Subject: Quadcopter carrier with a flying wing

Hello,

We run a network of field-research groups that study wildfires and floods. We need a large electric quadcopter that watches a site with a daylight and a thermal camera, carries a small powered flying wing there and releases it in the air. We will build 50 sets a year for our own experiments and those of our partners.

With the wing aboard it should weigh no more than 14 kg and hover on 1.55 kW. The release must also take other loads of up to 2 kg, and with 2 kg we need 20 minutes of hover. The turning rotors must stay inside a 2.8 m circle. The cameras should look all round, and from straight down to 30 degrees above the horizon.

We fly in dry weather, 0 to 35 °C, and land on rough grass at up to 1 m/s. Apart from the landing gear, nothing may hang lower than 280 mm above the ground, wing included. The wing travels in a case measuring 850 x 550 mm inside.

Students will repair it on site. A damaged arm, leg or propeller must be changed within 15 minutes with hand tools. There must be two ways to stop the rotors, one at the aircraft and one from a distance, and neither may depend on software.

Please use the packs that we already charge: 44.4 V, 10 Ah, 100 A, 210 x 90 x 54 mm, 2.35 kg each, with 90 A anti-spark plugs.

Parts and work should stay below €12,000 a set. The maker is a small light-engineering workshop. It can't pay for hardened moulds, and its machine for small-run plastic parts takes pieces up to 350 x 200 x 200 mm.

Regards,
Field equipment coordinator

# The design

**What the numbers ask for**

The wing comes out at 1.15 kg and the whole set at 16.0 kg. With 2 kg on the hook instead of the wing, take-off mass is 16.9 kg. That is the case for endurance and landing.

- Hover with the wing: 39 N a rotor. At 2,100 rpm and 1.5 N m, four shafts take 1.32 kW, or about 1.55 kW from the packs at 85% efficiency.
- Hover with 2 kg: 1.55 × (16.9/16.0)^1.5 = 1.68 kW.
- Landing at 1 m/s on four feet: 8.4 J, so 2.1 J a leg. I take 15 N/mm at the foot, half the bare arm's stiffness, for the give in its root. The force is √(2 × 15 × 2,100) = 250 N.

**Rotors, packs and the place of the wing**

| Choice | Taken | Alternative | Why it loses |
|---|---|---|---|
| Rotors | four of 960 mm | four of 700 mm | power rises by 960/700 to 2.3 kW; 18 minutes |
| Packs | two | one | 13.7 kg, but 16 minutes with 2 kg, and full throttle draws 136 A from a 100 A pack |
| Wing's place | under a tail boom | under the centre | it blocks the camera's view straight down |
| Arms | aluminium square tube | carbon tube | saves about 0.6 kg, still misses 14 kg, and costs more |
| Camera axes | pan and tilt | a roll axis too | another motor and arm on an overweight aircraft |

The motors stand 750 mm from the centre, which leaves 101 mm between neighbouring propellers. The rack is 330 mm behind the centre. Two kilograms there make 6.5 N m, which the rotors balance with about 3 N each. The wing's spinner hangs 40 mm behind the camera's sweep.

**Arms that come off in a field**

Two plates, 2 and 2.5 mm thick, hold the 32 x 1.5 mm arms between them. Each arm slides between flared guides to a stop and takes two M5 bolts, 70 mm apart. Sleeves bonded through the tube carry the clamping force, so the walls don't crush. The motor's three wires run inside the arm to one keyed plug, and the plug passes the arm's slot.

The arm's weakest section is at the outer bolt, 590 mm from the leg. With the holes taken out, 250 N × 590 mm × 16 mm / 21,400 mm⁴ = 110 MPa, against a yield of about 170 MPa. Full thrust of 97 N gives about 42 MPa.

Each 25 mm leg is pinched by one bolt in a slit block inside the arm, and its top bears on the block's floor. Landing force therefore doesn't rely on the clamp's grip.

**Propellers and lift motors**

The motors drive directly. Hover needs 1.5 N m, or about 1.7 at the rear rotors with 2 kg, against 2.2 rated and 3.8 peak. Full throttle lifts 388 N, 2.5 times the weight.

The blades fold for transport. At 3,300 rpm an 80 g blade with its centre of mass near 200 mm pulls 0.08 × 0.2 × 346² = 1.9 kN. A steel bush sunk into hub and cap takes this at about 56 MPa, so the M6 screw only clamps. Notches in the cap reach the four hub screws, and the propeller comes off whole.

**Letting go of the wing**

The wing's eye goes up into a socket, and four foam pads steady its back. A servo turns a curved hook through the eye. The hook is concentric with the servo's shaft, so the load can't turn it open. The servo only has to beat friction, estimated at 0.3 N m, with 0.4 rated and 1 peak. Two kilograms bend the 3 x 3 mm hook at 20 N × 11 mm / 4.5 mm³ = 49 MPa, against a yield near 500 MPa.

**A steady picture**

The gimbal hangs on four gel dampers of 3 N/mm. Its 1.1 kg rings at √(12,000/1.1)/2π = 17 Hz, half the rotors' 35 Hz in hover. 

For pan, 1.1 kg at a 55 mm radius brought to 180°/s in 0.1 s needs 0.1 N m; the motor gives 0.12 rated and 0.2 peak. Tilt carries a balanced 0.62 kg drum. At a 45 mm radius the same ramp needs 0.04 N m, and 1 mm off centre would add only 0.006, against 0.08 rated. Pan has its own motor bearings and tilt a 6802 bearing opposite its motor.

**The flying wing**

The wing is about 750 mm across and 465 mm long. Its panels are split at 262 mm from the centre, because a whole one would not fit the plastic machine. Dowels and glue hold the tips, and an 8 mm carbon tube joins the inner panels through the fuselage. In a 3 g turn half the lift, 17 N at about 100 mm from the fuselage joint, bends the tube at 50 MPa. The pack's place puts the centre of mass about 18 mm ahead of the neutral point. At 20 m/s an elevon needs about 0.02 N m; its servo gives 0.1 rated.

**Materials and making at 50 a year**

| Pieces | Material | Process | What it asks of the shape |
|---|---|---|---|
| Frame and gimbal plates, motor plates, hub caps | 6061 | laser, then drilling or milling where needed | flat; pressed-in nuts in the thin frame plates |
| Arms, boom | 6063 | sawn tube, milled | straight, stock section |
| Legs | 7075 | sawn tube, drilled | one cross hole |
| End blocks, hubs | 6061 | milled | open slits and bores |
| Standoffs, posts, sleeves, trunnion | 6061 | turned | round |
| Cover | ABS | thermoformed | sloping sides, 5 mm edges |
| Trays, guides, rack, tail plug, yoke, drum, wing shells | PA12 | powder printing | ways out for powder |
| Fin, winglets | ABS | laser | flat |

Only the cover needs a forming tool. Motors, blades, servos, cameras, gimbal motors, speed controllers, radio and slip ring are bought.

**Power, stopping and cables**

The packs feed one power board in parallel. Their plugs stand outside the cover and serve as isolators. A transistor switch in the speed controllers' return is held on through a latching button on the tail and a radio relay, in series. Either one, or a broken lead, cuts the rotors without the flight controller's software.

Supply leads drop through grommets to controllers on the lower plate. The gimbal's leads pass a 12-way slip ring in the pan shaft.

**Building and servicing it**

Guides, controllers and standoffs go on the lower plate, then the finished arms and the boom with its tail rod, then the deck. The power board follows. The gimbal is built on its own plate and fixed from below with four screws. Trays, packs and cover come next, then the balanced propellers, and the battery plugs last.

**Check against the brief**

- 14 kg with the wing: missed, at 16.0 kg. Packs 4.7, motors 2.6, arms 2.05, plates, trays and cover 1.5, propellers 1.25, wing 1.15, gimbal 1.15, the rest 1.6. The second pack buys the endurance. To keep to 14 kg the wing must fly on one pack: 13.7 kg and, from 80% of 444 Wh at 1.23 kW, 17 minutes, with the throttle capped below the plug's 90 A. The second switch asked for below must fit in the 0.3 kg left.
- 1.55 kW in hover: to be tested; with two packs the estimate has no margin and leaves out about 12 W of electronics and the wash on the wing, so a miss is likely; with one it is 1.55 × (13.7/16.0)^1.5 = 1.23 kW.
- 20 minutes with 2 kg: to be tested. Using 80% of 888 Wh at 1.68 kW gives 25.
- 2 kg on the hook: to be tested. The hook itself is strong enough, but the wing's tips hang in the rear rotors' wash, and any other load needs the same eye and a back that fits the four pads.
- 2.8 m circle: met, 2.46 m.
- Camera range: missed in part. Pan is endless and tilt runs from 90° down to 30° up. The drum's axis hangs 221 × tan 30° = 128 mm below the lower plate; at 83 mm the plate would cut the line of sight above about 25° to the sides and 20° over its corners. Even so, only the middle of the picture is free over a corner. Arms, legs, antennas, the boom with its tail rod, turning propellers and a hung wing also stand in part of the view, and the horizon leans when the aircraft banks. To keep the plate out of the whole picture the aircraft must turn its nose to the target, where the plate ends 137 mm out and leaves tan⁻¹(128/137) = 43°. Looking up there, the turning propellers still leave only tan⁻¹(50/530) = 5° free to each side. The buyer must be asked whether this view will do.
- 280 mm ground clearance: to be measured with 2 kg aboard. There are 322 mm under the wing's propeller at its lowest, but only 289 mm under the drum, less 41 N / 15 N/mm + 10.8 N / 12 N/mm = 3.6 mm as arms and dampers give.
- Landing at 1 m/s: to be tested. The arm roots are the weak spot. Each plate takes about 4.6 kN along the arm, which bears at 230 MPa in the lower plate. In the deck the nuts' shanks are only 0.9 mm deep, so clamping friction must help. On rough grass two opposite feet may take the whole landing, with √2 times the force: 156 MPa in the arm, only 8% under its yield, and 6.5 kN in each plate. The bolts' preload and friction must be worked out for that before release; if they fall short, the deck needs nuts with longer shanks. If the test bends an arm, the arms need a thicker wall.
- Wing in its 850 x 550 mm case: met, at 753 x 466 mm.
- Dry weather, 0 to 35 °C: the open frame suits dry air only; temperatures are to be tested.
- Repair in 15 minutes: to be tested. An arm needs two bolts and a plug, a leg one clamp bolt, a propeller four screws.
- Two stops without software: missed, though the button itself needs none. The relay sits in the bought radio, and whether it works without firmware must be confirmed; if it doesn't, a separate remote switch that has none must replace it. On the rack, a hand would reach the button beneath the gap between two propellers. It therefore stands on a carbon tail rod, 1,053 mm from the centre and past the discs' 750 × cos 45° + 480 = 1,010 mm. The rod passes 21 mm above the hung wing's fin. If the wing's tail kicks up further than that as it drops, the fin strikes the rod, and a lead broken there stops the rotors in flight; the drop must first be tried low over empty ground. A helper must still come from straight behind, so the radio stop comes first. One transistor may carry nearly all the charging current at switch-on; its rating must be checked before ordering. If it fails shorted, neither stop works, so each needs its own switch, the two in series, and a pre-charge circuit that both stops cut as well, or it could still turn a rotor.
- Your packs: met, two in strapped trays of 212 x 92 mm inside. Shared evenly, full throttle takes 136/2 = 68 A from each, against the plug's 90 A.
- €12,000: not costed; bought parts and workshop hours must be priced and added up before release. Stock tube, flat plates, bought drives and a single forming tool serve it.
- No hardened moulds, and the plastic machine's size: met. The largest printed piece, the fuselage, is about 328 x 136 x 80 mm, against 350 x 200 x 200. The cover, 348 x 274 mm, is thermoformed instead, on a tool that needs no hardening.

**Next**

The model that follows still has one switch for both stops, no pre-charge circuit, and the relay in the radio.

1. Both stops: build them and try them without propellers. This holds up release.
2. One-pack flight: ask the buyer if 17 minutes will do, weigh the aircraft with every change aboard, and test the cap with the pack in its side tray. This holds up release too.
3. Arm roots and cost: work out the bolts' hold in a landing on two feet, and price the set. Both hold up release.
4. Gimbal: ask the buyer about the view before release. Checking the picture for shake can follow.

design.py (build123d, millimetres) builds the pieces and their assembly, and ends with product, the parts list, where each made piece names the folder of its shop programs. Its other words: bodies: what moves as one, the first standing still; joins: how the copies of a body hold; joints: a tree, each at 0 in the pose drawn; loops: pins that close a linkage; cables: drawn only; order: each copy with the way it comes from, and how far; show: about six seconds of the product at work; yearly: how many are made in a year; spec: the ratings, loads, sizes and flows of such a product; drives: what moves each axis; tools: tool points with their payload; balances: it walks, flies, swims or balances. Part 1 of 4:

FILE: design.py
"""Quadcopter carrier with a camera gimbal, and the flying wing that it carries."""

import functools
import math
from bisect import bisect
from itertools import accumulate

from build123d import *


# ---------------------------------------------------------------- sizes: frame
# The body's own axes: nose toward -x, arms on the diagonals.
BODY_TURN = 45
MOTOR_R, ARM_Z = 750, 500
ARM, ARM_WALL, ARM_CORNER = 32, 1.5, 1.5
ARM_ROOT, ARM_TIP = 85, MOTOR_R + 48
ARM_BOLTS, BOOM_BOLTS, BOLT_HOLE = (105, 175), (102, 127), 5.1  # fitted M5 bolts
ARM_LEAD_IN = 0.8
RACK_X = 330  # the wing hangs here, clear of the camera, under a tail boom of the arms' tube
BOOM_ROOT, BOOM_TIP, BOOM_KEY_HOLE, BOOM_CABLE_HOLE = 90, RACK_X + 96, 9, 12
ARM_BORE = ARM - 2 * ARM_WALL
LEG_D, LEG_WALL, LEG_OUT = 25, 1, 15
LEG_HOLE, LEG_TOP = 25.5, 10  # the leg ends this far above the arm's centre
FOOT_H, FOOT_PLUG, FOOT_SCREW_Z, FOOT_BORE = 3, 43, 36, 10
BLOCK, BLOCK_L, BLOCK_SOCKET, BLOCK_EDGE = 28.2, 50, 25.1, 0.5  # goes into the smallest bore that the tube is sold with
BLOCK_SLIT, SLIT_X, SLIT_Z = 1.5, 10, -0.5  # two slits free the block's ears
CLAMP_X, CLAMP_Z, CLAMP_HOLE = 16.5, -7, 14  # beside the leg; bolt and nut bear on the ears, through holes in the tube that take a socket
BLOCK_SCREWS = [(LEG_OUT + x, y) for x in (-19, 19) for y in (-8, 8)]  # from the motor axis
BLOCK_THREAD, BLOCK_DRILL = 12, 14
SLEEVE_D, SLEEVE_SEAT = 10, 10.03  # bonded through both walls, it takes the bolt's preload and shear
GUIDE_H, GUIDE_STOP, GUIDE_PLAY, GUIDE_WALL, GUIDE_END, GUIDE_SCREW = 12, 4, 0.2, 3, 122, (114, 21)
LEAD_X, LEAD_SLOT = -32, (23, 12)  # way for the phase wires and their plug
PLATE_L, PLATE_W, PLATE_T, DECK_T, PLATE_CORNER = 274, 348, 2, 2.5, 5
UNDER, OVER = ARM_Z - ARM / 2, ARM_Z + ARM / 2
BELLY, DECK = UNDER - PLATE_T, OVER + DECK_T
CLEAR = {2: 2.4, 3: 3.4, 4: 4.5, 5: 5.5, 6: 6.6}  # ISO 273 medium
PITCH = {2: 0.4, 3: 0.5, 4: 0.7, 5: 0.8, 6: 1}
CLINCH = {3: (4.2, 6.3, 1.5), 5: (6.4, 8.7, 2)}  # shank, body, height of self-clinching nuts
DRILL_POINT = 140
PLUG_GRIP = 0.08  # interference of push-in plastic parts
QUARTERS = [(1, 1), (-1, 1), (-1, -1), (1, -1)]


def four(x, y):
    return [(sx * x, sy * y) for sx, sy in QUARTERS]


def polar(r, angle):
    return r * math.cos(math.radians(angle)), r * math.sin(math.radians(angle))


def circle_of(d, count=4, first=45):
    return [polar(d / 2, first + 360 * k / count) for k in range(count)]


PILLAR_D, PILLAR_THREAD, PILLAR_DRILL = 8, 10, 13
STANDOFFS = four(120, 50) + four(56, 164)
POSTS = [(x, s * y) for x, y in ((119, 88), (-119, 76)) for s in (1, -1)]  # closer in front, so that the cover fits one way only
ROOT_BOLTS = [p for r in ARM_BOLTS for p in circle_of(2 * r)] + [(x, 0) for x in BOOM_BOLTS]
COVER_H, COVER_TOP_L, COVER_TOP_W, COVER_EDGE = 68, 266, 274, 5
COVER_WALL, COVER_GAP = 2, 1  # what forming leaves of 3 mm sheet; cooling air leaves under the rim
VENT_Y, VENT_Z, VENT_L, VENT_W, VENT_SLANT = 29, 18, 30, 10, 28
NOTCH_Y, NOTCH_W, NOTCH_H, NOTCH_CORNER = 51.5, 61, 30, 6  # the battery plugs stand outside the cover's back
GNSS_X, GNSS_D, GNSS_H, GNSS_HOLE = -32, 82, 25, 10
GNSS_SCREWS = circle_of(30, 3, 0)

# ---------------------------------------------------------------- sizes: lift motor, from the base's underside
MOTOR_PLATE_T, BASE_D = 4, 86
MOTOR_Z = OVER + MOTOR_PLATE_T
MOTOR_D, MOTOR_H = 92, 43
MOTOR_SCREWS = circle_of(60)
BASE_T, BASE_H, BASE_HUB, SHAFT_D, SHAFT_BORE = 6, 33, 30, 15, 10
BASE_WINDOW = (34, 10, 44)  # radius, width, degrees
STATOR_D, STATOR_BORE, STATOR_Z, STATOR_H, SLOTS, AIR_GAP = 83, 56, 13, 18, 36, 0.5
RING_BORE, RING_Z, RING_TOP = 89, 7, 38
BELL_UNDER, BELL_RIM, BELL_TOP_D = 36, 40, 86
BELL_WINDOW, BELL_WINDOWS = (31.5, 18, 16), 6  # radius, width, degrees
PILOT_D, PILOT_H = 19, 3

# ---------------------------------------------------------------- sizes: propeller
PROP_R, PROP_ANGLES = 480, (51, 82, 65, 12)
PROP_SCREWS = circle_of(31)
FOLD_R, HUB_END, HUB_W, HUB_BOSS_D, HUB_BOSS_H, HUB_H = 32, 13, 42, 40, 4, 17
HUB_FLOOR, HUB_COUNTERBORE = 6, 8
BLADE_T, WASHER_T, WASHER_D, CAP_T = 8, 1, 24, 4
BUSH_D, BUSH_BORE, PIVOT_HOLE, FOLD_PLAY = 9.95, 6.2, 10, 0.2
BUSH_SUNK, CAP_NOTCH = 2, 8  # the bush stands in seats in hub and cap, so the screw bears no shear; the notches pass the hub's screws
O_RING, GROOVE_W, GROOVE_DEPTH = (14, 2), 2.5, 1.4  # squeezed a fifth, it gives each fold its friction
FOLD_GAP = FOLD_PLAY + 2 * WASHER_T + BLADE_T
BUSH_H, CAP_Z = FOLD_GAP + 2 * BUSH_SUNK, MOTOR_H + HUB_H + FOLD_GAP
BLADE_Z = CAP_Z - WASHER_T - BLADE_T / 2
FOLD = (-112, 138)
# radius, chord, pitch angle, thickness, height, sweep
BLADE = [(44, 20, 0, 6.5, 0, 0), (56, 27, 8, 7.5, 0, 0), (76, 50, 17, 7, -2, 0), (105, 72, 17, 6.5, -4, 0), (160, 76, 12, 5.5, -3, 0), (220, 68, 9, 4.6, -2, 0),
         (295, 56, 7, 3.8, -2, 0), (370, 44, 6, 3, -4, -1), (425, 34, 5, 2.4, -7, -3), (462, 24, 5, 1.8, -11, -7), (PROP_R, 10, 5, 1.2, -14, -12)]

# ---------------------------------------------------------------- sizes: electrics in the body, all
ESC, ESC_AT, ESC_PAD, ESC_SCREWS = (38, 68, 24), (21, 130), 0.5, (-24, 24)
ESC_FACE = ESC_AT[1] - ESC[1] / 2
PHASE_PLUG, PHASE_Z, PHASE_PITCH = (17, 16, 8), UNDER + 6.5, 5.5  # MR60 plug
SUPPLY_PLUG, SUPPLY_Z, SUPPLY_PITCH, PLUG_NOSE = (16, 16, 8), UNDER + 18.5, 7.2, 6  # XT60 plug
BATTERY, BATTERY_Y = (210, 90, 54), 83.5
TRAY_FLOOR, TRAY_WALL, TRAY_H, TRAY_PLAY, TRAY_MAT, TRAY_SEAT = 4, 2.5, 16, 1, 1, 3.5
BATTERY_Z = TRAY_FLOOR + TRAY_MAT
TRAY_SCREWS = [(sx * x, y) for sx in (-1, 1) for x, y in ((92, -35), (62, 35))]
STRAP_X, STRAP_W, STRAP_T = 40, 20, 1.5
BOARD_X, BOARD_W, BOARD_T, BOARD_CORNER = (-36, 127), 66, 2, 3
BOARD_HEAD_X, BOARD_HEAD_W = 110, 94  # wider behind the trays, for the sockets
BOARD_SCREWS = four(31, 28) + [(120, -14), (120, 14)]
BOARD_HOLE, BOARD_POST, POST_H = 3.2, 5.4, 8
BOARD_Z = OVER + POST_H
WIRE_PADS, WIRE_Y, WIRE_HOLE = (-17, -6, 6, 17), 24, 3
SOCKET_X, SOCKET_Y, SOCKET_PITCH, SOCKET_HOLE = 115, 34, 10.9, 3.8  # XT90PW
SOCKET_TABS, SOCKET_MOUTH, SOCKET_DEPTH, PLUG_END = [(9.4, y) for y in (-9.45, 9.45)], 24.6, 11, 37  # from its pins
BOARD_PLUGS = {name: (-31, y) for name, y in (("button", -20.2), ("autopilot", -9), ("radio", 2), ("gimbal", 10), ("servo", 19))}
GROMMET, GROMMET_X = (48, 13), -46  # slot in the deck
GROMMETS = [(0, WIRE_Y, 0), (0, -WIRE_Y, 0), (GROMMET_X, 0, 90)]
AUTOPILOT, AUTOPILOT_X, FOAM_T = (60, 44, 16), -86, 3
RADIO, RADIO_AT = (70, 24, 15), (-83, 146)
ANTENNAS, ANTENNA_L, COAX_HOLE = [(114, 162), (114, -162)], 85, 10  # under the frame, in sight of the ground
SMA, SMA_PITCH = 6.35, 25.4 / 36  # bulkhead thread 1/4-36
REGULATOR, REGULATOR_AT = (36, 20, 10), (98, 32)

# ---------------------------------------------------------------- sizes: the wing's rack, x from RACK_X, all
HOOK_Z, HOOK_R, HOOK_W, HOOK_T, HOOK_HUB, HOOK_SCREWS = UNDER - 21.5, 18, 3, 3, 10.5, (-6, 6)
HOOK_ARC, HOOK_SPOKE, HOOK_OPEN, HOOK_PLAY = (-122, -32), -42, 70, 0.5
KEEL_Z, KEEL_T, RACK_WALL = UNDER - 45, 3, 4
EYE_SOCKET, EYE_BOSS, EYE_LEAD_IN, CHIMNEY_X = 11.8, 18, 3, 27
SWAY_X, SWAY_Y, SWAY_PAD, SWAY_SQUEEZE = 50, 38, (16, 12, 3), 1
BUTTON_D, BUTTON_THREAD, BUTTON_SLEEVE = 12, 10, (16, 50)  # diameter and length of the sleeve
TAIL_ROD, TAIL_SEAT, TAIL_PLUG = (10, 12, 640), 12.2, 38  # carbon tube: bore, diameter, length
BUTTON_X = BOOM_TIP - TAIL_PLUG + TAIL_ROD[2] + BUTTON_SLEEVE[1] / 2  # from the body's centre, past the propellers' discs
BIG_SERVO, BIG_SERVO_Y, SERVO_LUG, SERVO_DISC = (40, 20, 36, 10), 7, (7, 2.5), 18  # standard servo: length, width, height, shaft from the end
SERVO_HOLES = [(x, y) for x in (-34, 14) for y in (-5, 5)]  # standard servo lugs, 48 x 10

# ---------------------------------------------------------------- sizes: gimbal
DRUM_Z, DRUM_R, DRUM_END, DRUM_WALL, DRUM_EDGE = 354, 65, 58, 2.2, 3  # low enough to look 30 degrees up past the lower plate's corners
TILT_POSE, TILT_LIMITS = -35, (-90, 30)
CHEEK_IN, CHEEK_OUT, CHEEK_R, CHEEK_EDGE, CHEEK_WALL, NECK_W = 59, 75, 63, 11, 2.5, 60
GIMBAL_Z = BELLY - PLATE_T  # underside of the plate that the gimbal is built on
GIMBAL_WELL, GIMBAL_SCREWS = 86, four(74, 22)
YOKE_TOP, BRIDGE_T, NECK_SCREWS, NECK_SEAT = GIMBAL_Z - 3, 10, (-17, 17), 6
NECK_Z = YOKE_TOP - BRIDGE_T / 2
CHEEK_CAP_D, CHEEK_CAP_T, CHEEK_SCREWS = 88, 1.5, circle_of(76, 3, 30)
PAN_MOTOR, TILT_MOTOR = (60, 17, 13, 40), (42, 20, 3, 25)  # diameter, height, bore, screw circle
PAN_HOLE, DAMPER_D, DAMPER_H, DAMPER_THREAD, DAMPERS = 68, 12, 12, 4.5, circle_of(96)  # gel mounts, tuned well below the rotors' speed
MOUNT_Z, MOUNT_T, MOUNT_D, MOUNT_ARM = BELLY + DAMPER_H, 3, 54, 14
SLIP_D, SLIP_BODY, SLIP_END, SLIP_FLANGE, SLIP_FLANGE_D = 12.4, 17, -23, 2.4, 24  # 12-way capsule, from under its flange
SLIP_SCREWS, SLIP_COLLAR = circle_of(18, 3, 0), 7
SLIP_ROTOR_D, SLIP_FLOAT = 8, 0.8  # the rotor stands free in the bridge and is turned by its leads, so it bears no side load
TILT_BEARING, TILT_BEARING_Y, TILT_SEAT, JOURNAL = (15, 24, 5, 17.9), 60, 24.05, 15.01  # 6802, its bonded seat and its m5 journal
TRUNNION_Y, TRUNNION_FLANGE, TRUNNION_T, TRUNNION_D, TRUNNION_BORE = 51, 30, 2, 17.5, 9
TRUNNION_SCREWS = circle_of(24, 3, 0)
STOP_R, STOP_D = 29, 7
DRUM_SCREWS = [polar(56, a) for a in (0, 90, 270)]
CHASSIS_D, CHASSIS_T, CHASSIS_HOLE = 121, 2, 20
CHASSIS_WINDOWS, CHASSIS_WINDOW_D = [polar(41, a) for a in (118, 242)], 22
DAY, THERMAL = (30, 44), (-23, 30)  # y and diameter of each window
WINDOW_R, WINDOW_T = 59, 2
DAY_SCREWS, THERMAL_SCREWS = [(-19, -16), (-19, 16)], [(-32, -19), (-32, 19)]
CONTROL_X, CONTROL_SCREWS = 30, [(30 + x, y) for x, y in four(15, 15)]
ENCODER, ENCODER_SCREWS = (34, 52, 14), [(22, -23), (22, 23)]
WEIGHT_D, WEIGHT_L, WEIGHTS, WEIGHT_TRIM = 16, 28, [(38, -31), (38, 31)], 4  # they balance the cameras on the tilt axis

# ---------------------------------------------------------------- sizes: flying wing, x aft from its nose
WING_AT, WING_HEADING, WING_ROLL = (-375, -200, 0.6), -5, 4.5
FUSELAGE = [(12, -31, 31, 4, 63, 2.1, 28), (62, -45, 45, 1, 81, 2.2, 32), (100, -55, 55, 0, 88, 2.3, 33), (140, -60, 60, 0, 85, 2.4, 33),
            (180, -60, 60, 0, 77, 2.4, 33), (250, -52, 52, 2, 70, 2.4, 33), (295, -35, 35, 8, 68, 2.2, 34), (340, -14, 14, 16, 64, 2, 35)]
FUSELAGE_ENDS, FUSELAGE_WALL, SKIN = dict(start=(22, "dome"), end=(12, "dome")), 1.4, 0.9
WING_Z, HINGE_SWEEP, ELEVON_CHORD = 40, 20, 38
# y, leading edge, trailing edge, thickness
CENTRE, ROOT = (40, 58, 337, 30), (124, 109, 320, 22)
TIP_Y = 373
TIP = (TIP_Y, 263, ROOT[2] + (TIP_Y - ROOT[0]) * math.tan(math.radians(HINGE_SWEEP)), 14)
JOINT_Y, SPLIT_Y = 68, 262  # glued joints, so that each length fits the printer
RIB_T, RIBS, WAYS_X = 2, (130, 320), (160, 236)
SPAR_X, SPAR_D, SPAR_L, DOWEL_X, TIP_DOWELS = 212, 8, 430, 260, (220, 286)
ELEVON, ELEVON_NOSE, ELEVON_PLAY, COVE = (16, 257), (4.6, 3.9), 0.5, 5.3  # along the hinge
HORN_AT, HORN_R, HORN_T, ROD_L, THROW = 92, 16, 2, 62, 20
HINGE_HOLE, HINGE_DEPTH, HORN_HOLE = 2.05, 10, 1.55  # drilled after printing
ROD_D, ROD_BEND, ROD_OFF, ROD_LEG = 1.5, 2.25, 3.5, 8.5
SMALL_SERVO = (23, 12, 24, 6)
HATCH_X, HATCH_Z, HATCH_SCREWS = (44, 170), 60, (49, 165)
FLOOR_Z, WING_BATTERY, WING_BATTERY_X = 13, (102, 40, 37), 93  # puts the centre of mass 18 ahead of the neutral point
NOSE_X, NOSE_Z, NOSE_SCREWS, NOSE_PROP_R, NOSE_PROP_TURN = 22, 50, (-16, 16), 76, 14
NOSE_CAMERA_Z, NOSE_CAMERA_D = 21, 12
EYE_X, EYE_Z, EYE_H, EYE_HEAD, EYE_STEM, EYE_HOLE, EYE_STUD = 178, 79, 23, 11, 6.5, 6, 7
INLET_Y, INLET_Z, INLET_D = 18, 27, 10  # cooling air, from the propeller's wash
OUTLETS = [(190, 50, 8), (190, -50, 8), (286, 31, 7), (286, -31, 7), (206, 0, 4)]  # x, y and diameter on the fuselage's back
WING_SOCKET = (112, -33, FLOOR_Z + 9)  # under the hatch, beside the pack
FIN_T, FIN_SLOT_X, FIN_SLOT_Z, FIN_SCREW = 1.5, 290, 22, (328, -10, 50)
# x, z, corner radius
FIN = [(FIN_SLOT_X, FIN_SLOT_Z, 0), (350, FIN_SLOT_Z, 0), (425, 37, 4), (448, 125, 2), (403, 125, 5), (368, 88, 60), (FIN_SLOT_X, 71, 0)]
WINGLET = [(256, 38, 5), (270, 29, 10), (362, 29, 60), (413, 42, 6), (431, 105, 2), (319, 107, 22)]
WINGLET_SCREWS = (292, 345)

STANDING = (Align.CENTER, Align.CENTER, Align.MIN)
CUT = Mode.SUBTRACT


# ---------------------------------------------------------------- features, used inside BuildPart
def pin(d, start, end, mode=Mode.ADD):
    way = Vector(end) - Vector(start)
    with Locations(Plane(start, z_dir=way)):
        Cylinder(d / 2, way.length, align=STANDING, mode=mode)


def bore(d, start, end):
    pin(d, start, end, CUT)


def block(xs, ys, zs, mode=Mode.ADD):
    with Locations(tuple(sum(s) / 2 for s in (xs, ys, zs))):
        Box(*(abs(b - a) for a, b in (xs, ys, zs)), mode=mode)


def both(size):
    return -size / 2, size / 2


def turned(outline, mode=Mode.ADD):
    """Revolves (radius, z) points about z."""
    with BuildSketch(Plane.XZ) as half:
        Polygon(*outline, align=None)
    revolve(half.sketch, Axis.Z, mode=mode)


def point_of(d):
    return d / 2 / math.tan(math.radians(DRILL_POINT / 2))


def drilled(d, at, way, depth):
    """A blind hole with the drill's point."""
    end = Vector(at) + Vector(way) * depth
    bore(d, at, end)
    with Locations(Plane(end, z_dir=way)):
        Cone(d / 2, 0, point_of(d), align=STANDING, mode=CUT)


def tapped(d, at, way, thread, drill):
    drilled(d - PITCH[d], at, way, drill)
    bore(d, at, Vector(at) + Vector(way) * thread)


def countersunk(d, head, x, y, z):
    with Locations((x, y, z)):
        Cone(d / 2, head / 2, (head - d) / 2, align=(Align.CENTER, Align.CENTER, Align.MAX), mode=CUT)


def holes(d, places):
    with Locations(*places):
        Circle(d / 2, mode=CUT)


def kidney(radius, width, degrees, middle, mode=CUT):
    SlotArc(Edge.make_circle(radius, start_angle=middle - degrees / 2, end_angle=middle + degrees / 2), width, mode=mode)


def rounded_outline(corners):
    """A face through (x, y, radius) corners."""
    face = Face(Wire.make_polygon([c[:2] for c in corners]))
    for x, y, r in corners:
        if r:
            face = face.fillet_2d(r, [face.vertices().sort_by_distance((x, y, 0))[0]])
    return face if face.normal_at().Z > 0 else -face


def two_circles(r0, r1, distance):
    """The corners of the tangents that join a circle at the origin to a smaller one along x."""
    angle = math.degrees(math.acos((r0 - r1) / distance))
    (x0, y0), (x1, y1) = polar(r0, angle), polar(r1, angle)
    return [(x0, -y0), (distance + x1, -y1), (distance + x1, y1), (x0, y0)]


def make_ring(inside, outside, height):
    with BuildPart() as p:
        pin(outside, (0, 0, 0), (0, 0, height))
        bore(inside, (0, 0, 0), (0, 0, height))
    return p.part


def make_case(length, width, height, corner=2):
    with BuildPart() as p:
        with BuildSketch():
            RectangleRounded(length, width, corner)
        extrude(amount=height)
    return p.part


# ---------------------------------------------------------------- smooth bodies
def cross_section(x, y0, y1, z0, z1, n, mid):
    """The outline across x: y0 to y1 wide at height mid, z0 to z1 high; n = 2 is an ellipse, more is fuller."""
    y, half, edges = (y0 + y1) / 2, (y1 - y0) / 2, []
    for high in (z1 - mid, z0 - mid):
        turns = [k * math.pi / 400 for k in range(401)]
        rise = [abs(math.sin(t)) ** (2 / n) if 0 < k < 400 else 0 for k, t in enumerate(turns)]
        fine = [Vector(x, y + half * math.copysign(abs(math.cos(t)) ** (2 / n), math.cos(t)), mid + high * r) for t, r in zip(turns, rise)]
        run = [0, *accumulate((b - a).length for a, b in zip(fine, fine[1:]))]
        spots = [(bisect(run, s := run[-1] * k / 12) - 1, s) for k in range(1, 12)]
        points = [fine[0], *(fine[i] + (fine[i + 1] - fine[i]) * ((s - run[i]) / (run[i + 1] - run[i])) for i, s in spots), fine[-1]]
        ways = [Vector(0, 0, way * high).normalized() * (run[-1] / 12) for way in (1, -1)]
        edges.append(Edge.make_spline(points, ways, parameters=list(range(13)), scale=False))
    return Wire(edges)


def dome(row, depth):
    x, y0, y1, z0, z1, n, mid = row
    return [(x + depth * (1 - math.sqrt(1 - f * f)), y0 * f, y1 * f, mid + (z0 - mid) * f, mid + (z1 - mid) * f, n, mid)
            for f in (0.12, 0.2, 0.3, 0.4, 0.5, 0.6, 0.7, 0.8, 0.87, 0.93, 0.97, 1)]


def even(rows, count):
    """Rows at even steps, on curves that pass through the given ones and never overshoot them."""
    steps = [math.hypot(b[0] - a[0], max(abs(v - u) for u, v in zip(a[1:5], b[1:5]))) for a, b in zip(rows, rows[1:])]
    rates = [[(v - u) / h for u, v in zip(a, b)] for a, b, h in zip(rows, rows[1:], steps)]
    slopes = [rates[0], *([2 * p * q / (p + q) if p * q > 0 else 0 for p, q in zip(a, b)] for a, b in zip(rates, rates[1:])), rates[-1]]
    out = []
    for i in range(count):
        s, k = i * sum(steps) / (count - 1), 0
        while k < len(steps) - 1 and s > steps[k]:
            s, k = s - steps[k], k + 1
        t, h = s / steps[k], steps[k]
        out.append([(1 + 2 * t) * (1 - t) ** 2 * a + t * (1 - t) ** 2 * h * p + t * t * (3 - 2 * t) * b + t * t * (t - 1) * h * q
                    for a, b, p, q in zip(rows[k], rows[k + 1], slopes[k], slopes[k + 1])])
    return out


@functools.cache
def fuselage_body(wall=0.0):
    rows, last = FUSELAGE, len(FUSELAGE) - 1
    slope = lambda k, i: (rows[min(k + 1, last)][i] - rows[max(k - 1, 0)][i]) / (rows[min(k + 1, last)][0] - rows[max(k - 1, 0)][0])
    rows = [(r[0] + wall * ((k == 0) - (k == last)), *(r[i] + wall * math.hypot(1, slope(k, i)) * (1 if i % 2 else -1) for i in range(1, 5)), *r[5:]) for k, r in enumerate(rows)]
    rows = dome(rows[0], FUSELAGE_ENDS["start"][0] - wall) + rows[1:-1] + dome(rows[-1], wall - FUSELAGE_ENDS["end"][0])[::-1]
    return Solid.make_loft([cross_section(*r) for r in even(rows, 36)])


def on_back(x, y):
    """The place on top of the fuselage over x, y, its z pointing out of the skin."""
    point, normal = max(fuselage_body().find_intersection_points(Axis((x, y, 0), (0, 0, 1))), key=lambda hit: hit[0].Z)
    return Location(Plane(point, x_dir=Vector(0, 1, 0).cross(normal), z_dir=normal))


def half_thickness(f):
    """NACA four-digit thickness at a fraction of the chord, for a thickness of 1."""
    return 5 * (0.2969 * math.sqrt(f) - 0.126 * f - 0.3516 * f ** 2 + 0.2843 * f ** 3 - 0.1036 * f ** 4)


def airfoil(y, nose, tail, thickness, skin=0.0):
    """The wing's outline at y, with a blunt trailing edge; with skin, the room inside."""
    chord = tail - nose
    start, end = (nose + 2.5 * skin, tail - 14) if skin else (nose, tail)
    upper = []
    for k in (0.01, 0.04, 0.09, 0.16, 0.26, 0.4, 0.55, 0.7, 0.85, 1):
        x = start + k * (end - start)
        f = (x - nose) / chord
        upper.append((x, thickness * half_thickness(f) + 0.6 * f - skin * (1 + 0.3 * (1 - k) ** 8)))
    points = [(x, y, WING_Z + z) for x, z in upper[::-1]] + [(start, y, WING_Z)] + [(x, y, WING_Z - z) for x, z in upper]
    return Wire([Edge.make_spline([Vector(p) for p in points], parameters=list(range(len(points)))), Edge.make_line(points[-1], points[0])])


def wing_section(y):
    a, b = (CENTRE, ROOT) if abs(y) < ROOT[0] else (ROOT, TIP)
    return [y, *(u + (v - u) * (abs(y) - a[0]) / (b[0] - a[0]) for u, v in zip(a[1:], b[1:]))]


def wing_body(y0, y1, skin=0.0):
    kinks = [y for y in (-CENTRE[0], CENTRE[0], ROOT[0]) if y0 < y < y1]
    return Solid.make_loft([airfoil(*wing_section(y), skin) for y in (y0, *kinks, y1)], ruled=True)


def hinge_place(side=1):
    """y along the elevon's hinge, x aft of it."""
    return Pos(ROOT[2] - ELEVON_CHORD, side * ROOT[0], WING_Z) * Rot(0, 0, -side * HINGE_SWEEP)


def blade_body(sections, hand):
    """A twisted blade along x; hand 1 leads with +y."""
    outlines = []
    for r, chord, angle, thickness, z, sweep in sections:
        marks = (1, 0.75, 0.5, 0.3, 0.12, 0.03, 0, -0.03, -0.12, -0.3, -0.5, -0.75, -1)
        flat = [(chord * (0.42 - abs(f)), math.copysign(thickness * half_thickness(abs(f)) + 0.25 * abs(f), f) + 0.1 * (chord - 20) * abs(f) * (1 - abs(f))) for f in marks]
        c, s = polar(1, angle)
        points = [Vector(r, hand * (sweep + u * c - v * s), z + u * s + v * c) for u, v in flat]
        outlines.append(Wire([Edge.make_spline(points, parameters=list(range(len(points)))), Edge.make_line(points[-1], points[0])]))
    return Solid.make_loft(outlines)


# ---------------------------------------------------------------- frame
GUIDE_SCREWS = [tuple(Vector(GUIDE_SCREW[0], s * GUIDE_SCREW[1]).rotate(Axis.Z, 90 * k - BODY_TURN))[:2] for k in range(4) for s in (-1, 1)]


def make_lower_plate():
    with BuildPart() as p:
        with BuildSketch():
            RectangleRounded(PLATE_L, PLATE_W, PLATE_CORNER)
            RectangleRounded(GIMBAL_WELL, GIMBAL_WELL, 8, mode=CUT)
            holes(BOLT_HOLE, ROOT_BOLTS)
            holes(CLEAR[4], STANDOFFS)
            holes(CLEAR[3], GUIDE_SCREWS + [(x, y + s) for x, y in four(*ESC_AT) for s in ESC_SCREWS])
            holes(CLINCH[3][0], GIMBAL_SCREWS)
            holes(6.5, ANTENNAS)
            for s in (1, -1):  # finger room at the speed controllers' plugs
                add(rounded_outline([(x, s * y, 5) for x, y in ((-32, 62), (32, 62), (52, 82), (52, 93), (-52, 93), (-52, 82))]), mode=CUT)
            with Locations((-103, 0)):  # lightening windows
                RectangleRounded(36, 62, 10, mode=CUT)
            for sx, sy in QUARTERS:
                add(rounded_outline([(sx * x, sy * y, 6) for x, y in ((48, 106), (74, 106), (120, 152), (48, 152))]), mode=CUT)
        extrude(amount=PLATE_T)
    return p.part


TRAY_NUTS = [(s * x, s * (BATTERY_Y + y)) for s in (1, -1) for x, y in TRAY_SCREWS]


def make_deck():
    with BuildPart() as p:
        with BuildSketch():
            RectangleRounded(PLATE_L, PLATE_W, PLATE_CORNER)
            holes(CLINCH[5][0], ROOT_BOLTS)
            holes(CLEAR[4], STANDOFFS + POSTS)
            holes(CLINCH[3][0], TRAY_NUTS)
            holes(BOARD_POST, BOARD_SCREWS)
            holes(COAX_HOLE, ANTENNAS)
            for x, y, turn in GROMMETS:
                with Locations((x, y)):
                    SlotOverall(*GROMMET, rotation=turn, mode=CUT)
            for s in (1, -1):  # lightening windows under the trays
                add(rounded_outline([(x, s * y, 8) for x, y in ((-18, 46), (18, 46), (52, 82), (52, 124), (-52, 124), (-52, 82))]), mode=CUT)
        extrude(amount=DECK_T)
    return p.part


def make_pillar(length):
    with BuildPart() as p:
        pin(PILLAR_D, (0, 0, 0), (0, 0, length))
        chamfer(p.edges().filter_by(GeomType.CIRCLE), 0.3)
        tapped(4, (0, 0, 0), (0, 0, 1), PILLAR_THREAD, PILLAR_DRILL)
        tapped(4, (0, 0, length), (0, 0, -1), PILLAR_THREAD, PILLAR_DRILL)
    return p.part


def make_standoff():
    return make_pillar(ARM)


def make_cover_post():
    return make_pillar(COVER_H - COVER_WALL)


def cover_body(inset=0.0, below=0.0):
    """The cover's faceted block, smaller by inset all over, and carried on below its rim."""
    def size(rim, top, z):
        lean = (rim - top) / 2 / COVER_H
        return rim - 2 * lean * z - 2 * inset * math.hypot(1, lean)

    with BuildPart() as p:
        for z in (-below, COVER_H - inset):
            with BuildSketch(Plane.XY.offset(z)):
                Rectangle(size(PLATE_L, COVER_TOP_L, z), size(PLATE_W, COVER_TOP_W, z))
        loft(ruled=True)
        fillet(p.edges() - p.faces().sort_by(Axis.Z)[0].edges(), COVER_EDGE - inset)
    return p.part


COVER_HOLES = [(CLEAR[4], x, y) for x, y in POSTS] + [(CLEAR[3], GNSS_X + x, y) for x, y in GNSS_SCREWS] + [(GNSS_HOLE, GNSS_X, 0)]


def make_cover():
    outside, inside = cover_body(), cover_body(COVER_WALL, 1)
    with BuildPart() as p:
        add(outside)
        add(inside, mode=CUT)
        block(both(PLATE_L), both(PLATE_W), (0, COVER_GAP), CUT)
        with BuildSketch(Plane.YZ.offset(-PLATE_L / 2)):
            with Locations((VENT_Y, VENT_Z)):
                SlotOverall(VENT_L, VENT_W, rotation=90 + VENT_SLANT)
        extrude(amount=10, mode=CUT)
        with BuildSketch(Plane.YZ.offset(PLATE_L / 2)):
            with Locations((-NOTCH_Y, 0), (NOTCH_Y, 0)):
                RectangleRounded(NOTCH_W, 2 * NOTCH_H, NOTCH_CORNER)
        extrude(amount=-10, mode=CUT)
        for d, x, y in COVER_HOLES:
            bore(d, (x, y, COVER_H - 5), (x, y, COVER_H))
    return p.part


def make_battery_tray():
    length, width = BATTERY[0] + 2 * TRAY_PLAY, BATTERY[1] + 2 * TRAY_PLAY
    with BuildPart() as p:
        with BuildSketch():
            RectangleRounded(length + 2 * TRAY_WALL, width + 2 * TRAY_WALL, 5)
        extrude(amount=TRAY_H)
        with BuildSketch(Plane.XY.offset(TRAY_FLOOR)):
            RectangleRounded(length, width, 2.5)
        extrude(amount=TRAY_H, mode=CUT)
        for x in (-STRAP_X, STRAP_X):
            strap = (x - STRAP_W / 2 - 1, x + STRAP_W / 2 + 1)
            block(strap, both(width + 20), (0, STRAP_T + 0.3), CUT)
            for s in (-1, 1):
                block(strap, (s * BATTERY[1] / 2, s * width), (0, TRAY_H), CUT)
        for x, y in four(*polar(ARM_BOLTS[0], 45))[:2]:  # blind pockets over the arm bolts' nuts
            bore(11, (x, y - BATTERY_Y, 0), (x, y - BATTERY_Y, TRAY_FLOOR - 1))
        for x, y in TRAY_SCREWS:
            bore(CLEAR[3], (x, y, 0), (x, y, TRAY_FLOOR))
            bore(6.9, (x, y, TRAY_SEAT), (x, y, TRAY_FLOOR))
            countersunk(3, 6.9, x, y, TRAY_SEAT)
    return p.part


# ---------------------------------------------------------------- arm and leg
def square_tube(start, end, bolts):
    with BuildSketch(Plane.YZ.offset(start)) as section:
        RectangleRounded(ARM, ARM, ARM_CORNER)
        Rectangle(ARM_BORE, ARM_BORE, mode=CUT)
    extrude(section.sketch, amount=end - start)
    for x in bolts:
        bore(SLEEVE_SEAT, (x, 0, -ARM), (x, 0, ARM))


def make_arm():
    top = ARM / 2
    with BuildPart() as p:
        square_tube(ARM_ROOT, ARM_TIP, ARM_BOLTS)
        with BuildSketch(Plane.XZ):  # lead-in between the plates
            with Locations((ARM_ROOT, -top), (ARM_ROOT, top)):
                RegularPolygon(ARM_LEAD_IN, 4)
        extrude(amount=ARM, both=True, mode=CUT)
        for x, y in BLOCK_SCREWS:
            bore(CLEAR[4], (MOTOR_R + x, y, 0), (MOTOR_R + x, y, top))
        leg = MOTOR_R + LEG_OUT
        bore(LEG_HOLE, (leg, 0, -top), (leg, 0, 0))
        bore(CLAMP_HOLE, (leg + CLAMP_X, -top, CLAMP_Z), (leg + CLAMP_X, top, CLAMP_Z))
        with BuildSketch():
            with Locations((MOTOR_R + LEAD_X, 0)):
                SlotOverall(*LEAD_SLOT, rotation=90)
        extrude(amount=top, mode=CUT)
    return p.part


def make_boom():
    with BuildPart() as p:
        square_tube(BOOM_ROOT, BOOM_TIP, BOOM_BOLTS)
        for x in (RACK_X - SWAY_X, RACK_X + SWAY_X):
            bore(CLEAR[4], (x, 0, -ARM), (x, 0, 0))
            bore(BOOM_KEY_HOLE, (x, 0, 0), (x, 0, ARM))
        bore(BOOM_CABLE_HOLE, (RACK_X + CHIMNEY_X, 0, -ARM), (RACK_X + CHIMNEY_X, 0, 0))
    return p.part


def make_arm_guide():
    """Flared cheeks lead the arm's root to a stop, where its sleeves stand over the bolt holes."""
    back, inside, (screw_x, screw_y) = ARM_ROOT - GUIDE_STOP, ARM / 2 + GUIDE_PLAY, GUIDE_SCREW
    with BuildPart() as p:
        with BuildSketch():
            Polygon((back, 0), (ARM_ROOT, 0), (ARM_ROOT, inside), (screw_x + 1, inside), (GUIDE_END, inside + 2.5), (GUIDE_END, screw_y + 4), (screw_x - 4, screw_y + 4),
                    (screw_x - 10, inside + GUIDE_WALL), (back, inside + GUIDE_WALL), align=None)
            holes(2.3, [GUIDE_SCREW])
            mirror(about=Plane.XZ)
        extrude(amount=GUIDE_H)
        block((back, ARM_ROOT), both(ARM_BORE - 3), (GUIDE_STOP, GUIDE_H), CUT)  # way for the phase wires
    return p.part


def make_crush_sleeve():
    return make_ring(BOLT_HOLE, SLEEVE_D, ARM)


BLOCK_TOP = ARM_BORE / 2
BLOCK_BOTTOM = BLOCK_TOP - BLOCK


def make_end_block():
    """Clamp of the leg and nut of the motor plate; the origin is where the leg's axis meets the arm's."""
    with BuildPart() as p:
        block(both(BLOCK_L), both(BLOCK), (BLOCK_BOTTOM, BLOCK_TOP))
        chamfer(p.faces().filter_by(Axis.Z).edges(), BLOCK_EDGE)
        bore(BLOCK_SOCKET, (0, 0, BLOCK_BOTTOM), (0, 0, LEG_TOP))
        with Locations((0, 0, BLOCK_BOTTOM)):
            Cone(BLOCK_SOCKET / 2 + BLOCK_EDGE, BLOCK_SOCKET / 2, BLOCK_EDGE, align=STANDING, mode=CUT)
        bore(CLEAR[5], (CLAMP_X, -ARM, CLAMP_Z), (CLAMP_X, ARM, CLAMP_Z))
        block((SLIT_X, BLOCK_L), both(BLOCK_SLIT), both(ARM), CUT)
        block((0, BLOCK_L), both(ARM), (SLIT_Z, SLIT_Z + BLOCK_SLIT), CUT)
        for x, y in BLOCK_SCREWS:
            tapped(4, (x - LEG_OUT, y, BLOCK_TOP), (0, 0, -1), BLOCK_THREAD, BLOCK_DRILL)
    return p.part


def make_motor_plate():
    with BuildPart() as p:
        with BuildSketch():
            Circle(BASE_D / 2)
            holes(CLEAR[4], MOTOR_SCREWS + BLOCK_SCREWS)
            with Locations((LEAD_X, 0)):
                SlotOverall(*LEAD_SLOT, rotation=90, mode=CUT)
            for middle in (90, 270):  # cooling air
                kidney(*BASE_WINDOW, middle)
        extrude(amount=MOTOR_PLATE_T)
        for x, y in BLOCK_SCREWS:
            countersunk(CLEAR[4], 9, x, y, MOTOR_PLATE_T)
    return p.part


def make_leg():
    with BuildPart() as p:
        pin(LEG_D, (0, 0, FOOT_H), (0, 0, ARM_Z + LEG_TOP))
        bore(LEG_D - 2 * LEG_WALL, (0, 0, 0), (0, 0, ARM_Z + LEG_TOP))
        bore(3.2, (0, 0, FOOT_SCREW_Z), (0, LEG_D, FOOT_SCREW_Z))
    return p.part


FOOT_R = LEG_D / 2 - LEG_WALL - 0.1
FOOT_TOP = FOOT_H + FOOT_PLUG
FOOT = [(FOOT_R - 1, FOOT_TOP), (FOOT_R, FOOT_TOP - 1), (FOOT_R, FOOT_H), (LEG_D / 2, FOOT_H), (LEG_D / 2, 0.5), (LEG_D / 2 - 0.5, 0)]
FOOT_DEPTH, FOOT_PILOT = 36, 2.3


def make_foot():
    with BuildPart() as p:
        turned([(0, FOOT_TOP), *FOOT, (0, 0)])
        drilled(FOOT_BORE, (0, 0, FOOT_TOP), (0, 0, -1), FOOT_DEPTH)
        bore(FOOT_PILOT, (0, 0, FOOT_SCREW_Z), (0, LEG_D, FOOT_SCREW_Z))
    return p.part


def make_end_cap():
    with BuildPart() as p:
        with BuildSketch():
            RectangleRounded(ARM, ARM, ARM_CORNER)
        extrude(amount=2)
        chamfer(p.faces().sort_by(Axis.Z)[-1].edges(), 1)
        block(both(ARM_BORE - 3), both(ARM_BORE - 3), (-7, 0))
        for z in (-2.5, -4.5, -6.5):  # ribs, 30.5 across when free, drawn as the tube bends them
            block(both(ARM_BORE + PLUG_GRIP), both(ARM_BORE + PLUG_GRIP), (z, z + 0.7))
        block(both(ARM_BORE - 6), both(ARM_BORE - 6), (-7, 0), CUT)
    return p.part


# ---------------------------------------------------------------- lift motor, bought whole and balanced
def make_stator():
    """The base, which holds the bearings, and the laminated teeth with a coil on each."""
    r, yoke, shoe, middle = BASE_D / 2, STATOR_BORE / 2 + 3, STATOR_D / 2 - 1.2, STATOR_Z + STATOR_H / 2
    with BuildPart() as p:
        turned([(SHAFT_D / 2 + 0.05, 0), (r - 0.5, 0), (r, 0.5), (r, BASE_T - 0.5), (r - 0.5, BASE_T), (BASE_HUB / 2, BASE_T), (BASE_HUB / 2, BASE_H), (SHAFT_D / 2 + 0.05, BASE_H)])
        with BuildSketch():
            for turn in (0, 90, 270):
                kidney(*BASE_WINDOW, turn, Mode.ADD)
            with Locations((LEAD_X, 0)):
                SlotOverall(LEAD_SLOT[0] + 3, LEAD_SLOT[1] + 3, rotation=90)
        extrude(amount=BASE_T, mode=CUT)
        for x, y in MOTOR_SCREWS:
            bore(4, (x, y, 0), (x, y, BASE_T))
        with BuildSketch(Plane.XY.offset(STATOR_Z)):
            Circle(yoke)
            Circle(STATOR_BORE / 2, mode=CUT)
            with PolarLocations((BASE_HUB + STATOR_BORE) / 4, 4, 45):
                Rectangle((STATOR_BORE - BASE_HUB) / 2 + 2, 2.5)
        extrude(amount=STATOR_H)
        with Locations((0, 0, middle)):
            with PolarLocations((yoke + shoe - 0.5) / 2, SLOTS):
                Box(shoe - yoke + 0.5, 4.2, STATOR_H + 6)
            with PolarLocations(shoe + 0.5, SLOTS):
                Box(1, 5.5, STATOR_H)
    return p.part


def make_bell():
    """The rotor: shaft, spoked top, steel ring and magnets."""
    r, ring, magnets, pilot, top = MOTOR_D / 2, RING_BORE / 2, STATOR_D / 2 + AIR_GAP, PILOT_D / 2 - 0.015, MOTOR_H + PILOT_H
    with BuildPart() as p:
        turned([(SHAFT_BORE / 2, BASE_T), (SHAFT_D / 2, BASE_T), (SHAFT_D / 2, BELL_UNDER), (HUB_BOSS_D / 2, BELL_UNDER), (HUB_BOSS_D / 2, BELL_RIM - 1), (ring, BELL_RIM - 1),
                (ring, STATOR_Z + STATOR_H), (magnets, STATOR_Z + STATOR_H), (magnets, STATOR_Z), (ring, STATOR_Z), (ring, RING_Z), (r - 0.3, RING_Z), (r, RING_Z + 0.3),
                (r, RING_TOP - 0.3), (r - 0.3, RING_TOP), (r, RING_TOP + 0.3), (r, BELL_RIM), (BELL_TOP_D / 2, MOTOR_H),
                (pilot, MOTOR_H), (pilot, top - 0.5), (pilot - 0.5, top), (SHAFT_BORE / 2, top)])
        with BuildSketch(Plane.XY.offset(BELL_UNDER)):
            for k in range(BELL_WINDOWS):
                kidney(*BELL_WINDOW, 360 * k / BELL_WINDOWS, Mode.ADD)
        extrude(amount=MOTOR_H, mode=CUT)
        for x, y in PROP_SCREWS:
            bore(4, (x, y, BELL_UNDER), (x, y, MOTOR_H))
    return p.part


# ---------------------------------------------------------------- propeller
def hub_outline(middle):
    with BuildSketch() as s:
        Circle(middle / 2)
        with Locations((-FOLD_R, 0), (FOLD_R, 0)):
            Circle(HUB_END)
        for turn in (0, 180):
            Polygon(*two_circles(middle / 2, HUB_END, FOLD_R), align=None, rotation=turn)
    return s.sketch


def make_hub():
    outline = hub_outline(HUB_W)
    with BuildPart() as p:
        extrude(Pos(0, 0, HUB_BOSS_H) * outline, amount=HUB_H - HUB_BOSS_H)
        pin(HUB_BOSS_D, (0, 0, 0), (0, 0, HUB_BOSS_H))
        bore(PILOT_D, (0, 0, 0), (0, 0, HUB_H))
        for x, y in PROP_SCREWS:
            bore(CLEAR[4], (x, y, 0), (x, y, HUB_H))
            bore(HUB_COUNTERBORE, (x, y, HUB_FLOOR), (x, y, HUB_H))
        for x in (-FOLD_R, FOLD_R):
            bore(6, (x, 0, HUB_BOSS_H), (x, 0, HUB_H))
            bore(PIVOT_HOLE, (x, 0, HUB_H - BUSH_SUNK), (x, 0, HUB_H))
        with BuildSketch(Plane.XY.offset(HUB_H)):
            with Locations((-FOLD_R, 0), (FOLD_R, 0)):
                Circle((sum(O_RING) + GROOVE_W) / 2)
                Circle((sum(O_RING) - GROOVE_W) / 2, mode=CUT)
        extrude(amount=-GROOVE_DEPTH, mode=CUT)
    return p.part


def hub_cap_outline():
    with BuildSketch() as s:
        SlotCenterToCenter(2 * FOLD_R, 2 * HUB_END)
        holes(CLEAR[6], [(-FOLD_R, 0), (FOLD_R, 0)])
        with Locations(*[(x, y + math.copysign(HUB_END / 2, y)) for x, y in PROP_SCREWS]):
            SlotCenterToCenter(HUB_END, CAP_NOTCH, rotation=90, mode=CUT)
    return s.sketch


def make_hub_cap():
    outline = hub_cap_outline()
    with BuildPart() as p:
        extrude(outline, amount=CAP_T)
        for x in (-FOLD_R, FOLD_R):
            bore(PIVOT_HOLE, (x, 0, 0), (x, 0, BUSH_SUNK))
    return p.part


BUSH_EDGE = 0.3


def make_blade_bush():
    with BuildPart() as p:
        pin(BUSH_D, (0, 0, 0), (0, 0, BUSH_H))
        chamfer(p.edges().filter_by(GeomType.CIRCLE), BUSH_EDGE)
        bore(BUSH_BORE, (0, 0, 0), (0, 0, BUSH_H))
    return p.part


def make_blade_washer():
    return make_ring(PIVOT_HOLE + 0.2, WASHER_D, WASHER_T)


def make_blade(hand):
    vane = blade_body([(r[0] - FOLD_R, *r[1:]) for r in even(BLADE, 30)], hand)
    with BuildPart() as p:
        with BuildSketch():
            with Locations((4, 0)):
                SlotCenterToCenter(8, 2 * HUB_END)
        extrude(amount=BLADE_T / 2, both=True)
        add(vane)
        bore(PIVOT_HOLE, (0, 0, -BLADE_T), (0, 0, BLADE_T))
    return p.part


# ---------------------------------------------------------------- gimbal; its drum looks along -x and tilts about y
def make_gimbal_plate():
    """The whole gimbal is built, wired and tried on this plate, and comes off with it."""
    (x, y), well = GIMBAL_SCREWS[0], GIMBAL_WELL / 2
    with BuildPart() as p:
        with BuildSketch():
            add(rounded_outline([(a, b, 6) for s in (1, -1) for a, b in ((s * (x + 6), s * (y + 5)), (s * well, s * (well + 2)), (-s * well, s * (well + 2)), (-s * (x + 6), s * (y + 5)))]))
            Circle(PAN_HOLE / 2, mode=CUT)
            holes(CLEAR[3], DAMPERS + GIMBAL_SCREWS)
            with Locations((-56, 0), (56, 0)):  # lightening windows
                RectangleRounded(24, 40, 8, mode=CUT)
        extrude(amount=PLATE_T)
    return p.part


def make_gimbal_mount():
    with BuildPart() as p:
        with BuildSketch() as s:
            Circle(MOUNT_D / 2)
            for turn in (45, 135):
                SlotCenterToCenter(2 * math.hypot(*DAMPERS[0]), MOUNT_ARM, rotation=turn)
            fillet([v for v in s.vertices() if abs(math.hypot(v.X, v.Y) - MOUNT_D / 2) < 0.01 and abs(v.Y) > 1], 6)
            Circle(PAN_MOTOR[2] / 2, mode=CUT)
            holes(CLEAR[3], DAMPERS + circle_of(PAN_MOTOR[3]))
            holes(2, SLIP_SCREWS)
        extrude(amount=MOUNT_T)
    return p.part


def make_yoke_bridge():
    low = YOKE_TOP - BRIDGE_T
    with BuildPart() as p:
        block(both(NECK_W), both(2 * CHEEK_IN), (low, YOKE_TOP))
        fillet(p.edges().filter_by(Axis.Y), 2)
        pin(PAN_MOTOR[2] - 0.4, (0, 0, YOKE_TOP), (0, 0, YOKE_TOP + 7))  # pilot in the motor's hollow shaft
        pin(7.6, (0, -CHEEK_IN - 2, NECK_Z), (0, CHEEK_IN + 2, NECK_Z))  # pilots of the cheeks
        bore(5, (0, 0, NECK_Z), (0, CHEEK_IN + 2, NECK_Z))  # cable way
        block(both(5), (-2.5, 12), (NECK_Z - 2.5, YOKE_TOP), CUT)
        bore(SLIP_ROTOR_D + 2 * SLIP_FLOAT, (0, 0, NECK_Z - 2.5), (0, 0, YOKE_TOP + 7))
        for x, y in circle_of(PAN_MOTOR[3]):
            bore(CLEAR[3], (x, y, low), (x, y, YOKE_TOP))
            bore(6.4, (x, y, low), (x, y, YOKE_TOP - 6.5))
        for s in (-1, 1):
            for x in NECK_SCREWS:
                bore(4, (x, s * CHEEK_IN, NECK_Z), (x, s * (CHEEK_IN - 8), NECK_Z))
            for side in (-1, 1):
                block((side * 6, side * 25), (s * 23, s * 47), (low + 2, YOKE_TOP), CUT)
    return p.part


def cheek_body(inset=0.0):
    """A round cheek that rises to a neck, lying on z = 0 with its outer face up."""
    r, top, half = CHEEK_R - inset, YOKE_TOP - DRUM_Z - inset, NECK_W / 2 - inset
    touch = polar(r, math.degrees(math.atan2(top, half) - math.acos(r / math.hypot(half, top))))
    with BuildPart() as p:
        with BuildSketch(Plane.XY.offset(inset)) as s:
            Circle(r)
            Polygon(touch, (half, top), (-half, top), (-touch[0], touch[1]), align=None)
            fillet(s.vertices().group_by(Axis.Y)[-1], CHEEK_EDGE + 1 - inset)
        extrude(amount=CHEEK_OUT - CHEEK_IN - 2 * inset)
        fillet(p.faces().sort_by(Axis.Z)[-1].edges(), CHEEK_EDGE - inset)
    return p.part


def make_cheek(driven):
    outside, room, thick, neck = cheek_body(), cheek_body(CHEEK_WALL), CHEEK_OUT - CHEEK_IN, NECK_Z - DRUM_Z
    with BuildPart() as hollow:
        add(room)
        pin(CHEEK_CAP_D - 5, (0, 0, thick / 2), (0, 0, thick))
        for x, y in CHEEK_SCREWS:
            bore(6, (x, y, 0), (x, y, thick))
        for x in NECK_SCREWS:
            block((x - 5, x + 5), (neck - 5, neck + 5), (0, thick), CUT)
    with BuildPart() as p:
        add(outside)
        add(hollow.part, mode=CUT)
        bore(CHEEK_CAP_D + 0.5, (0, 0, thick - CHEEK_CAP_T), (0, 0, thick))
        for x, y in CHEEK_SCREWS:
            bore(1.7, (x, y, thick - 9), (x, y, thick))
        for x in NECK_SCREWS:
            bore(CLEAR[3], (x, neck, 0), (x, neck, thick))
            bore(6.2, (x, neck, NECK_SEAT), (x, neck, thick))
        bore(8, (0, neck, 0), (0, neck, CHEEK_WALL + 1))
        if driven:
            for x, y in circle_of(TILT_MOTOR[3]):
                bore(CLEAR[3], (x, y, 0), (x, y, CHEEK_WALL))
            with BuildSketch():  # the tilt's hard stops
                kidney(STOP_R, STOP_D + 1, TILT_LIMITS[1] - TILT_LIMITS[0] + 2, -sum(TILT_LIMITS) / 2, Mode.ADD)
            extrude(amount=CHEEK_WALL, mode=CUT)
        else:
            seat = TILT_BEARING_Y + TILT_BEARING[2] - CHEEK_IN
            pin(TILT_BEARING[1] + 7, (0, 0, 0), (0, 0, seat + 1.5))
            bore(TILT_SEAT, (0, 0, 0), (0, 0, seat))
            bore(TILT_BEARING[1] - 3, (0, 0, 0), (0, 0, seat + 1.5))
    return p.part


def make_motor_cheek():
    return make_cheek(True)


def make_bearing_cheek():
    return make_cheek(False)


def make_cheek_cap():
    with BuildPart() as p:
        with BuildSketch():
            Circle(CHEEK_CAP_D / 2)
            holes(2.5, CHEEK_SCREWS)
        extrude(amount=CHEEK_CAP_T)
    return p.part


TILT_FACE = TILT_MOTOR[1] - CHEEK_IN

def make_drum_half(side):
    """side 1 holds the day camera's window and the trunnion, -1 the thermal camera's window and the tilt motor."""
    inner, (window_y, window_d) = DRUM_R - DRUM_WALL, DAY if side > 0 else THERMAL
    with BuildPart() as room:
        pin(2 * inner, (0, 0, 0), (0, side * (DRUM_END - DRUM_WALL), 0))
        bore(window_d + 7, (4.5 - WINDOW_R, window_y, 0), (-DRUM_R, window_y, 0))
        for x, z in DRUM_SCREWS:
            bore(9, (x, side * CHASSIS_T / 2, z), (x, side * DRUM_END, z))
            bore(5, (x * 1.1, side * 4, z * 1.1), (x * 1.1, side * DRUM_END, z * 1.1))
        if side > 0:
            bore(TRUNNION_FLANGE + 4, (0, TRUNNION_Y + TRUNNION_T, 0), (0, DRUM_END, 0))
        else:
            bore(TILT_MOTOR[0] + 7, (0, TILT_FACE + 2.5, 0), (0, -DRUM_END, 0))
    with BuildPart() as p:
        pin(2 * DRUM_R, (0, 0, 0), (0, side * DRUM_END, 0))
        fillet(p.faces().sort_by(Axis.Y)[-1 if side > 0 else 0].edges(), DRUM_EDGE)
        add(room.part, mode=CUT)
        bore(window_d + 3, (-WINDOW_R, window_y, 0), (-DRUM_R, window_y, 0))
        bore(window_d + 0.3, (WINDOW_T - WINDOW_R, window_y, 0), (-DRUM_R, window_y, 0))
        bore(window_d - 4, (5 - WINDOW_R, window_y, 0), (-DRUM_R, window_y, 0))
        if side > 0:
            with BuildSketch(Plane.XZ):  # lip under the seam
                Circle(inner - 0.25)
                Circle(inner - 1.6, mode=CUT)
            extrude(amount=3)
            with BuildSketch(Plane.XZ):
                Circle(inner + 0.5)
                Circle(inner - 1.6, mode=CUT)
            extrude(amount=-3)
            bore(TRUNNION_D + 0.2, (0, TRUNNION_Y, 0), (0, DRUM_END, 0))
            for x, z in TRUNNION_SCREWS:
                bore(1.7, (x, TRUNNION_Y, z), (x, DRUM_END, z))
            for x, z in DRUM_SCREWS:
                bore(2.3, (x, 0, z), (x, 12, z))
        else:
            bore(TILT_MOTOR[0] + 2, (0, TILT_FACE, 0), (0, -DRUM_END, 0))
            bore(8, (0, TILT_FACE, 0), (0, TILT_FACE + 3, 0))
            for x, z in circle_of(TILT_MOTOR[3]):
                bore(CLEAR[3], (x, TILT_FACE, z), (x, TILT_FACE + 3, z))
            for x, z in DRUM_SCREWS:
                bore(3.2, (x, 0, z), (x, -DRUM_END, z))
                bore(6.4, (x, -4, z), (x, -DRUM_END, z))
            pin(STOP_D, (STOP_R, -DRUM_END, 0), (STOP_R, -CHEEK_IN - CHEEK_WALL, 0))
    return p.part


def make_day_drum():
    return make_drum_half(1)


def make_thermal_drum():
    return make_drum_half(-1)


def make_camera_chassis():
    with BuildPart() as p:
        with BuildSketch():
            Circle(CHASSIS_D / 2)
            Circle(CHASSIS_HOLE / 2, mode=CUT)
            holes(CHASSIS_WINDOW_D, CHASSIS_WINDOWS)
            holes(CLEAR[3], DRUM_SCREWS + DAY_SCREWS + ENCODER_SCREWS)
            holes(CLINCH[3][0], CONTROL_SCREWS + THERMAL_SCREWS)
            with Locations(*WEIGHTS):
                SlotCenterToCenter(2 * WEIGHT_TRIM, CLEAR[4], mode=CUT)
        extrude(amount=CHASSIS_T)
    return p.part


def make_counterweight():
    with BuildPart() as p:
        pin(WEIGHT_D, (0, 0, 0), (0, 0, WEIGHT_L))
        chamfer(p.edges().filter_by(GeomType.CIRCLE), 0.3)
        tapped(4, (0, 0, 0), (0, 0, 1), PILLAR_THREAD, PILLAR_DRILL)
    return p.part


def make_video_encoder():
    with BuildPart() as p:
        with Locations((CONTROL_X, 0)):
            add(make_case(*ENCODER))
        for x, y in ENCODER_SCREWS:
            bore(3, (x, y, 0), (x, y, 6))
    return p.part


TRUNNION_FLOAT = 0.6  # the tilt motor locates the drum; this takes up the printed pieces' scatter
TRUNNION_STEP, TRUNNION_L = TILT_BEARING_Y - TRUNNION_Y - TRUNNION_FLOAT, TILT_BEARING_Y + TILT_BEARING[2] - TRUNNION_Y
TRUNNION = [(JOURNAL / 2 - 0.5, TRUNNION_L), (JOURNAL / 2, TRUNNION_L - 0.5), (JOURNAL / 2, TRUNNION_STEP), (TRUNNION_D / 2, TRUNNION_STEP), (TRUNNION_D / 2, TRUNNION_T),
            (TRUNNION_FLANGE / 2, TRUNNION_T), (TRUNNION_FLANGE / 2, 0)]


def make_trunnion():
    with BuildPart() as p:
        turned([(TRUNNION_BORE / 2, TRUNNION_L), *TRUNNION, (TRUNNION_BORE / 2, 0)])
        for x, y in TRUNNION_SCREWS:
            bore(CLEAR[2], (x, y, 0), (x, y, TRUNNION_T))
    return p.part


def make_gimbal_rotor(d, height, hollow, screws):
    """The bell of a gimbal motor, its mounting face at z = 0."""
    with BuildPart() as p:
        turned([(hollow / 2, 0), (d / 2 - 1, 0), (d / 2, 1), (d / 2, height - 5.3), (d / 2 - 3, height - 5.3), (d / 2 - 3, 5), (hollow / 2, 5)])
        for x, y in circle_of(screws):
            bore(3, (x, y, 0), (x, y, 4.5))
    return p.part


def make_gimbal_stator(d, height, hollow, screws):
    with BuildPart() as p:
        turned([(hollow / 2, 5), (hollow / 2 + 3, 5), (hollow / 2 + 3, 6), (d / 2 - 3.1, 6), (d / 2 - 3.1, height - 5), (d / 2, height - 5), (d / 2, height), (hollow / 2, height)])
        for x, y in circle_of(screws):
            bore(3, (x, y, height - 5), (x, y, height))
    return p.part


def make_slip_ring():
    with BuildPart() as p:
        turned([(0, -SLIP_BODY), (SLIP_D / 2, -SLIP_BODY), (SLIP_D / 2, 0), (SLIP_FLANGE_D / 2, 0), (SLIP_FLANGE_D / 2, SLIP_FLANGE), (0, SLIP_FLANGE)])
        bore(SLIP_ROTOR_D + 0.1, (0, 0, -SLIP_BODY), (0, 0, -3))
        for x, y in SLIP_SCREWS:
            bore(CLEAR[2], (x, y, 0), (x, y, SLIP_FLANGE))
    return p.part
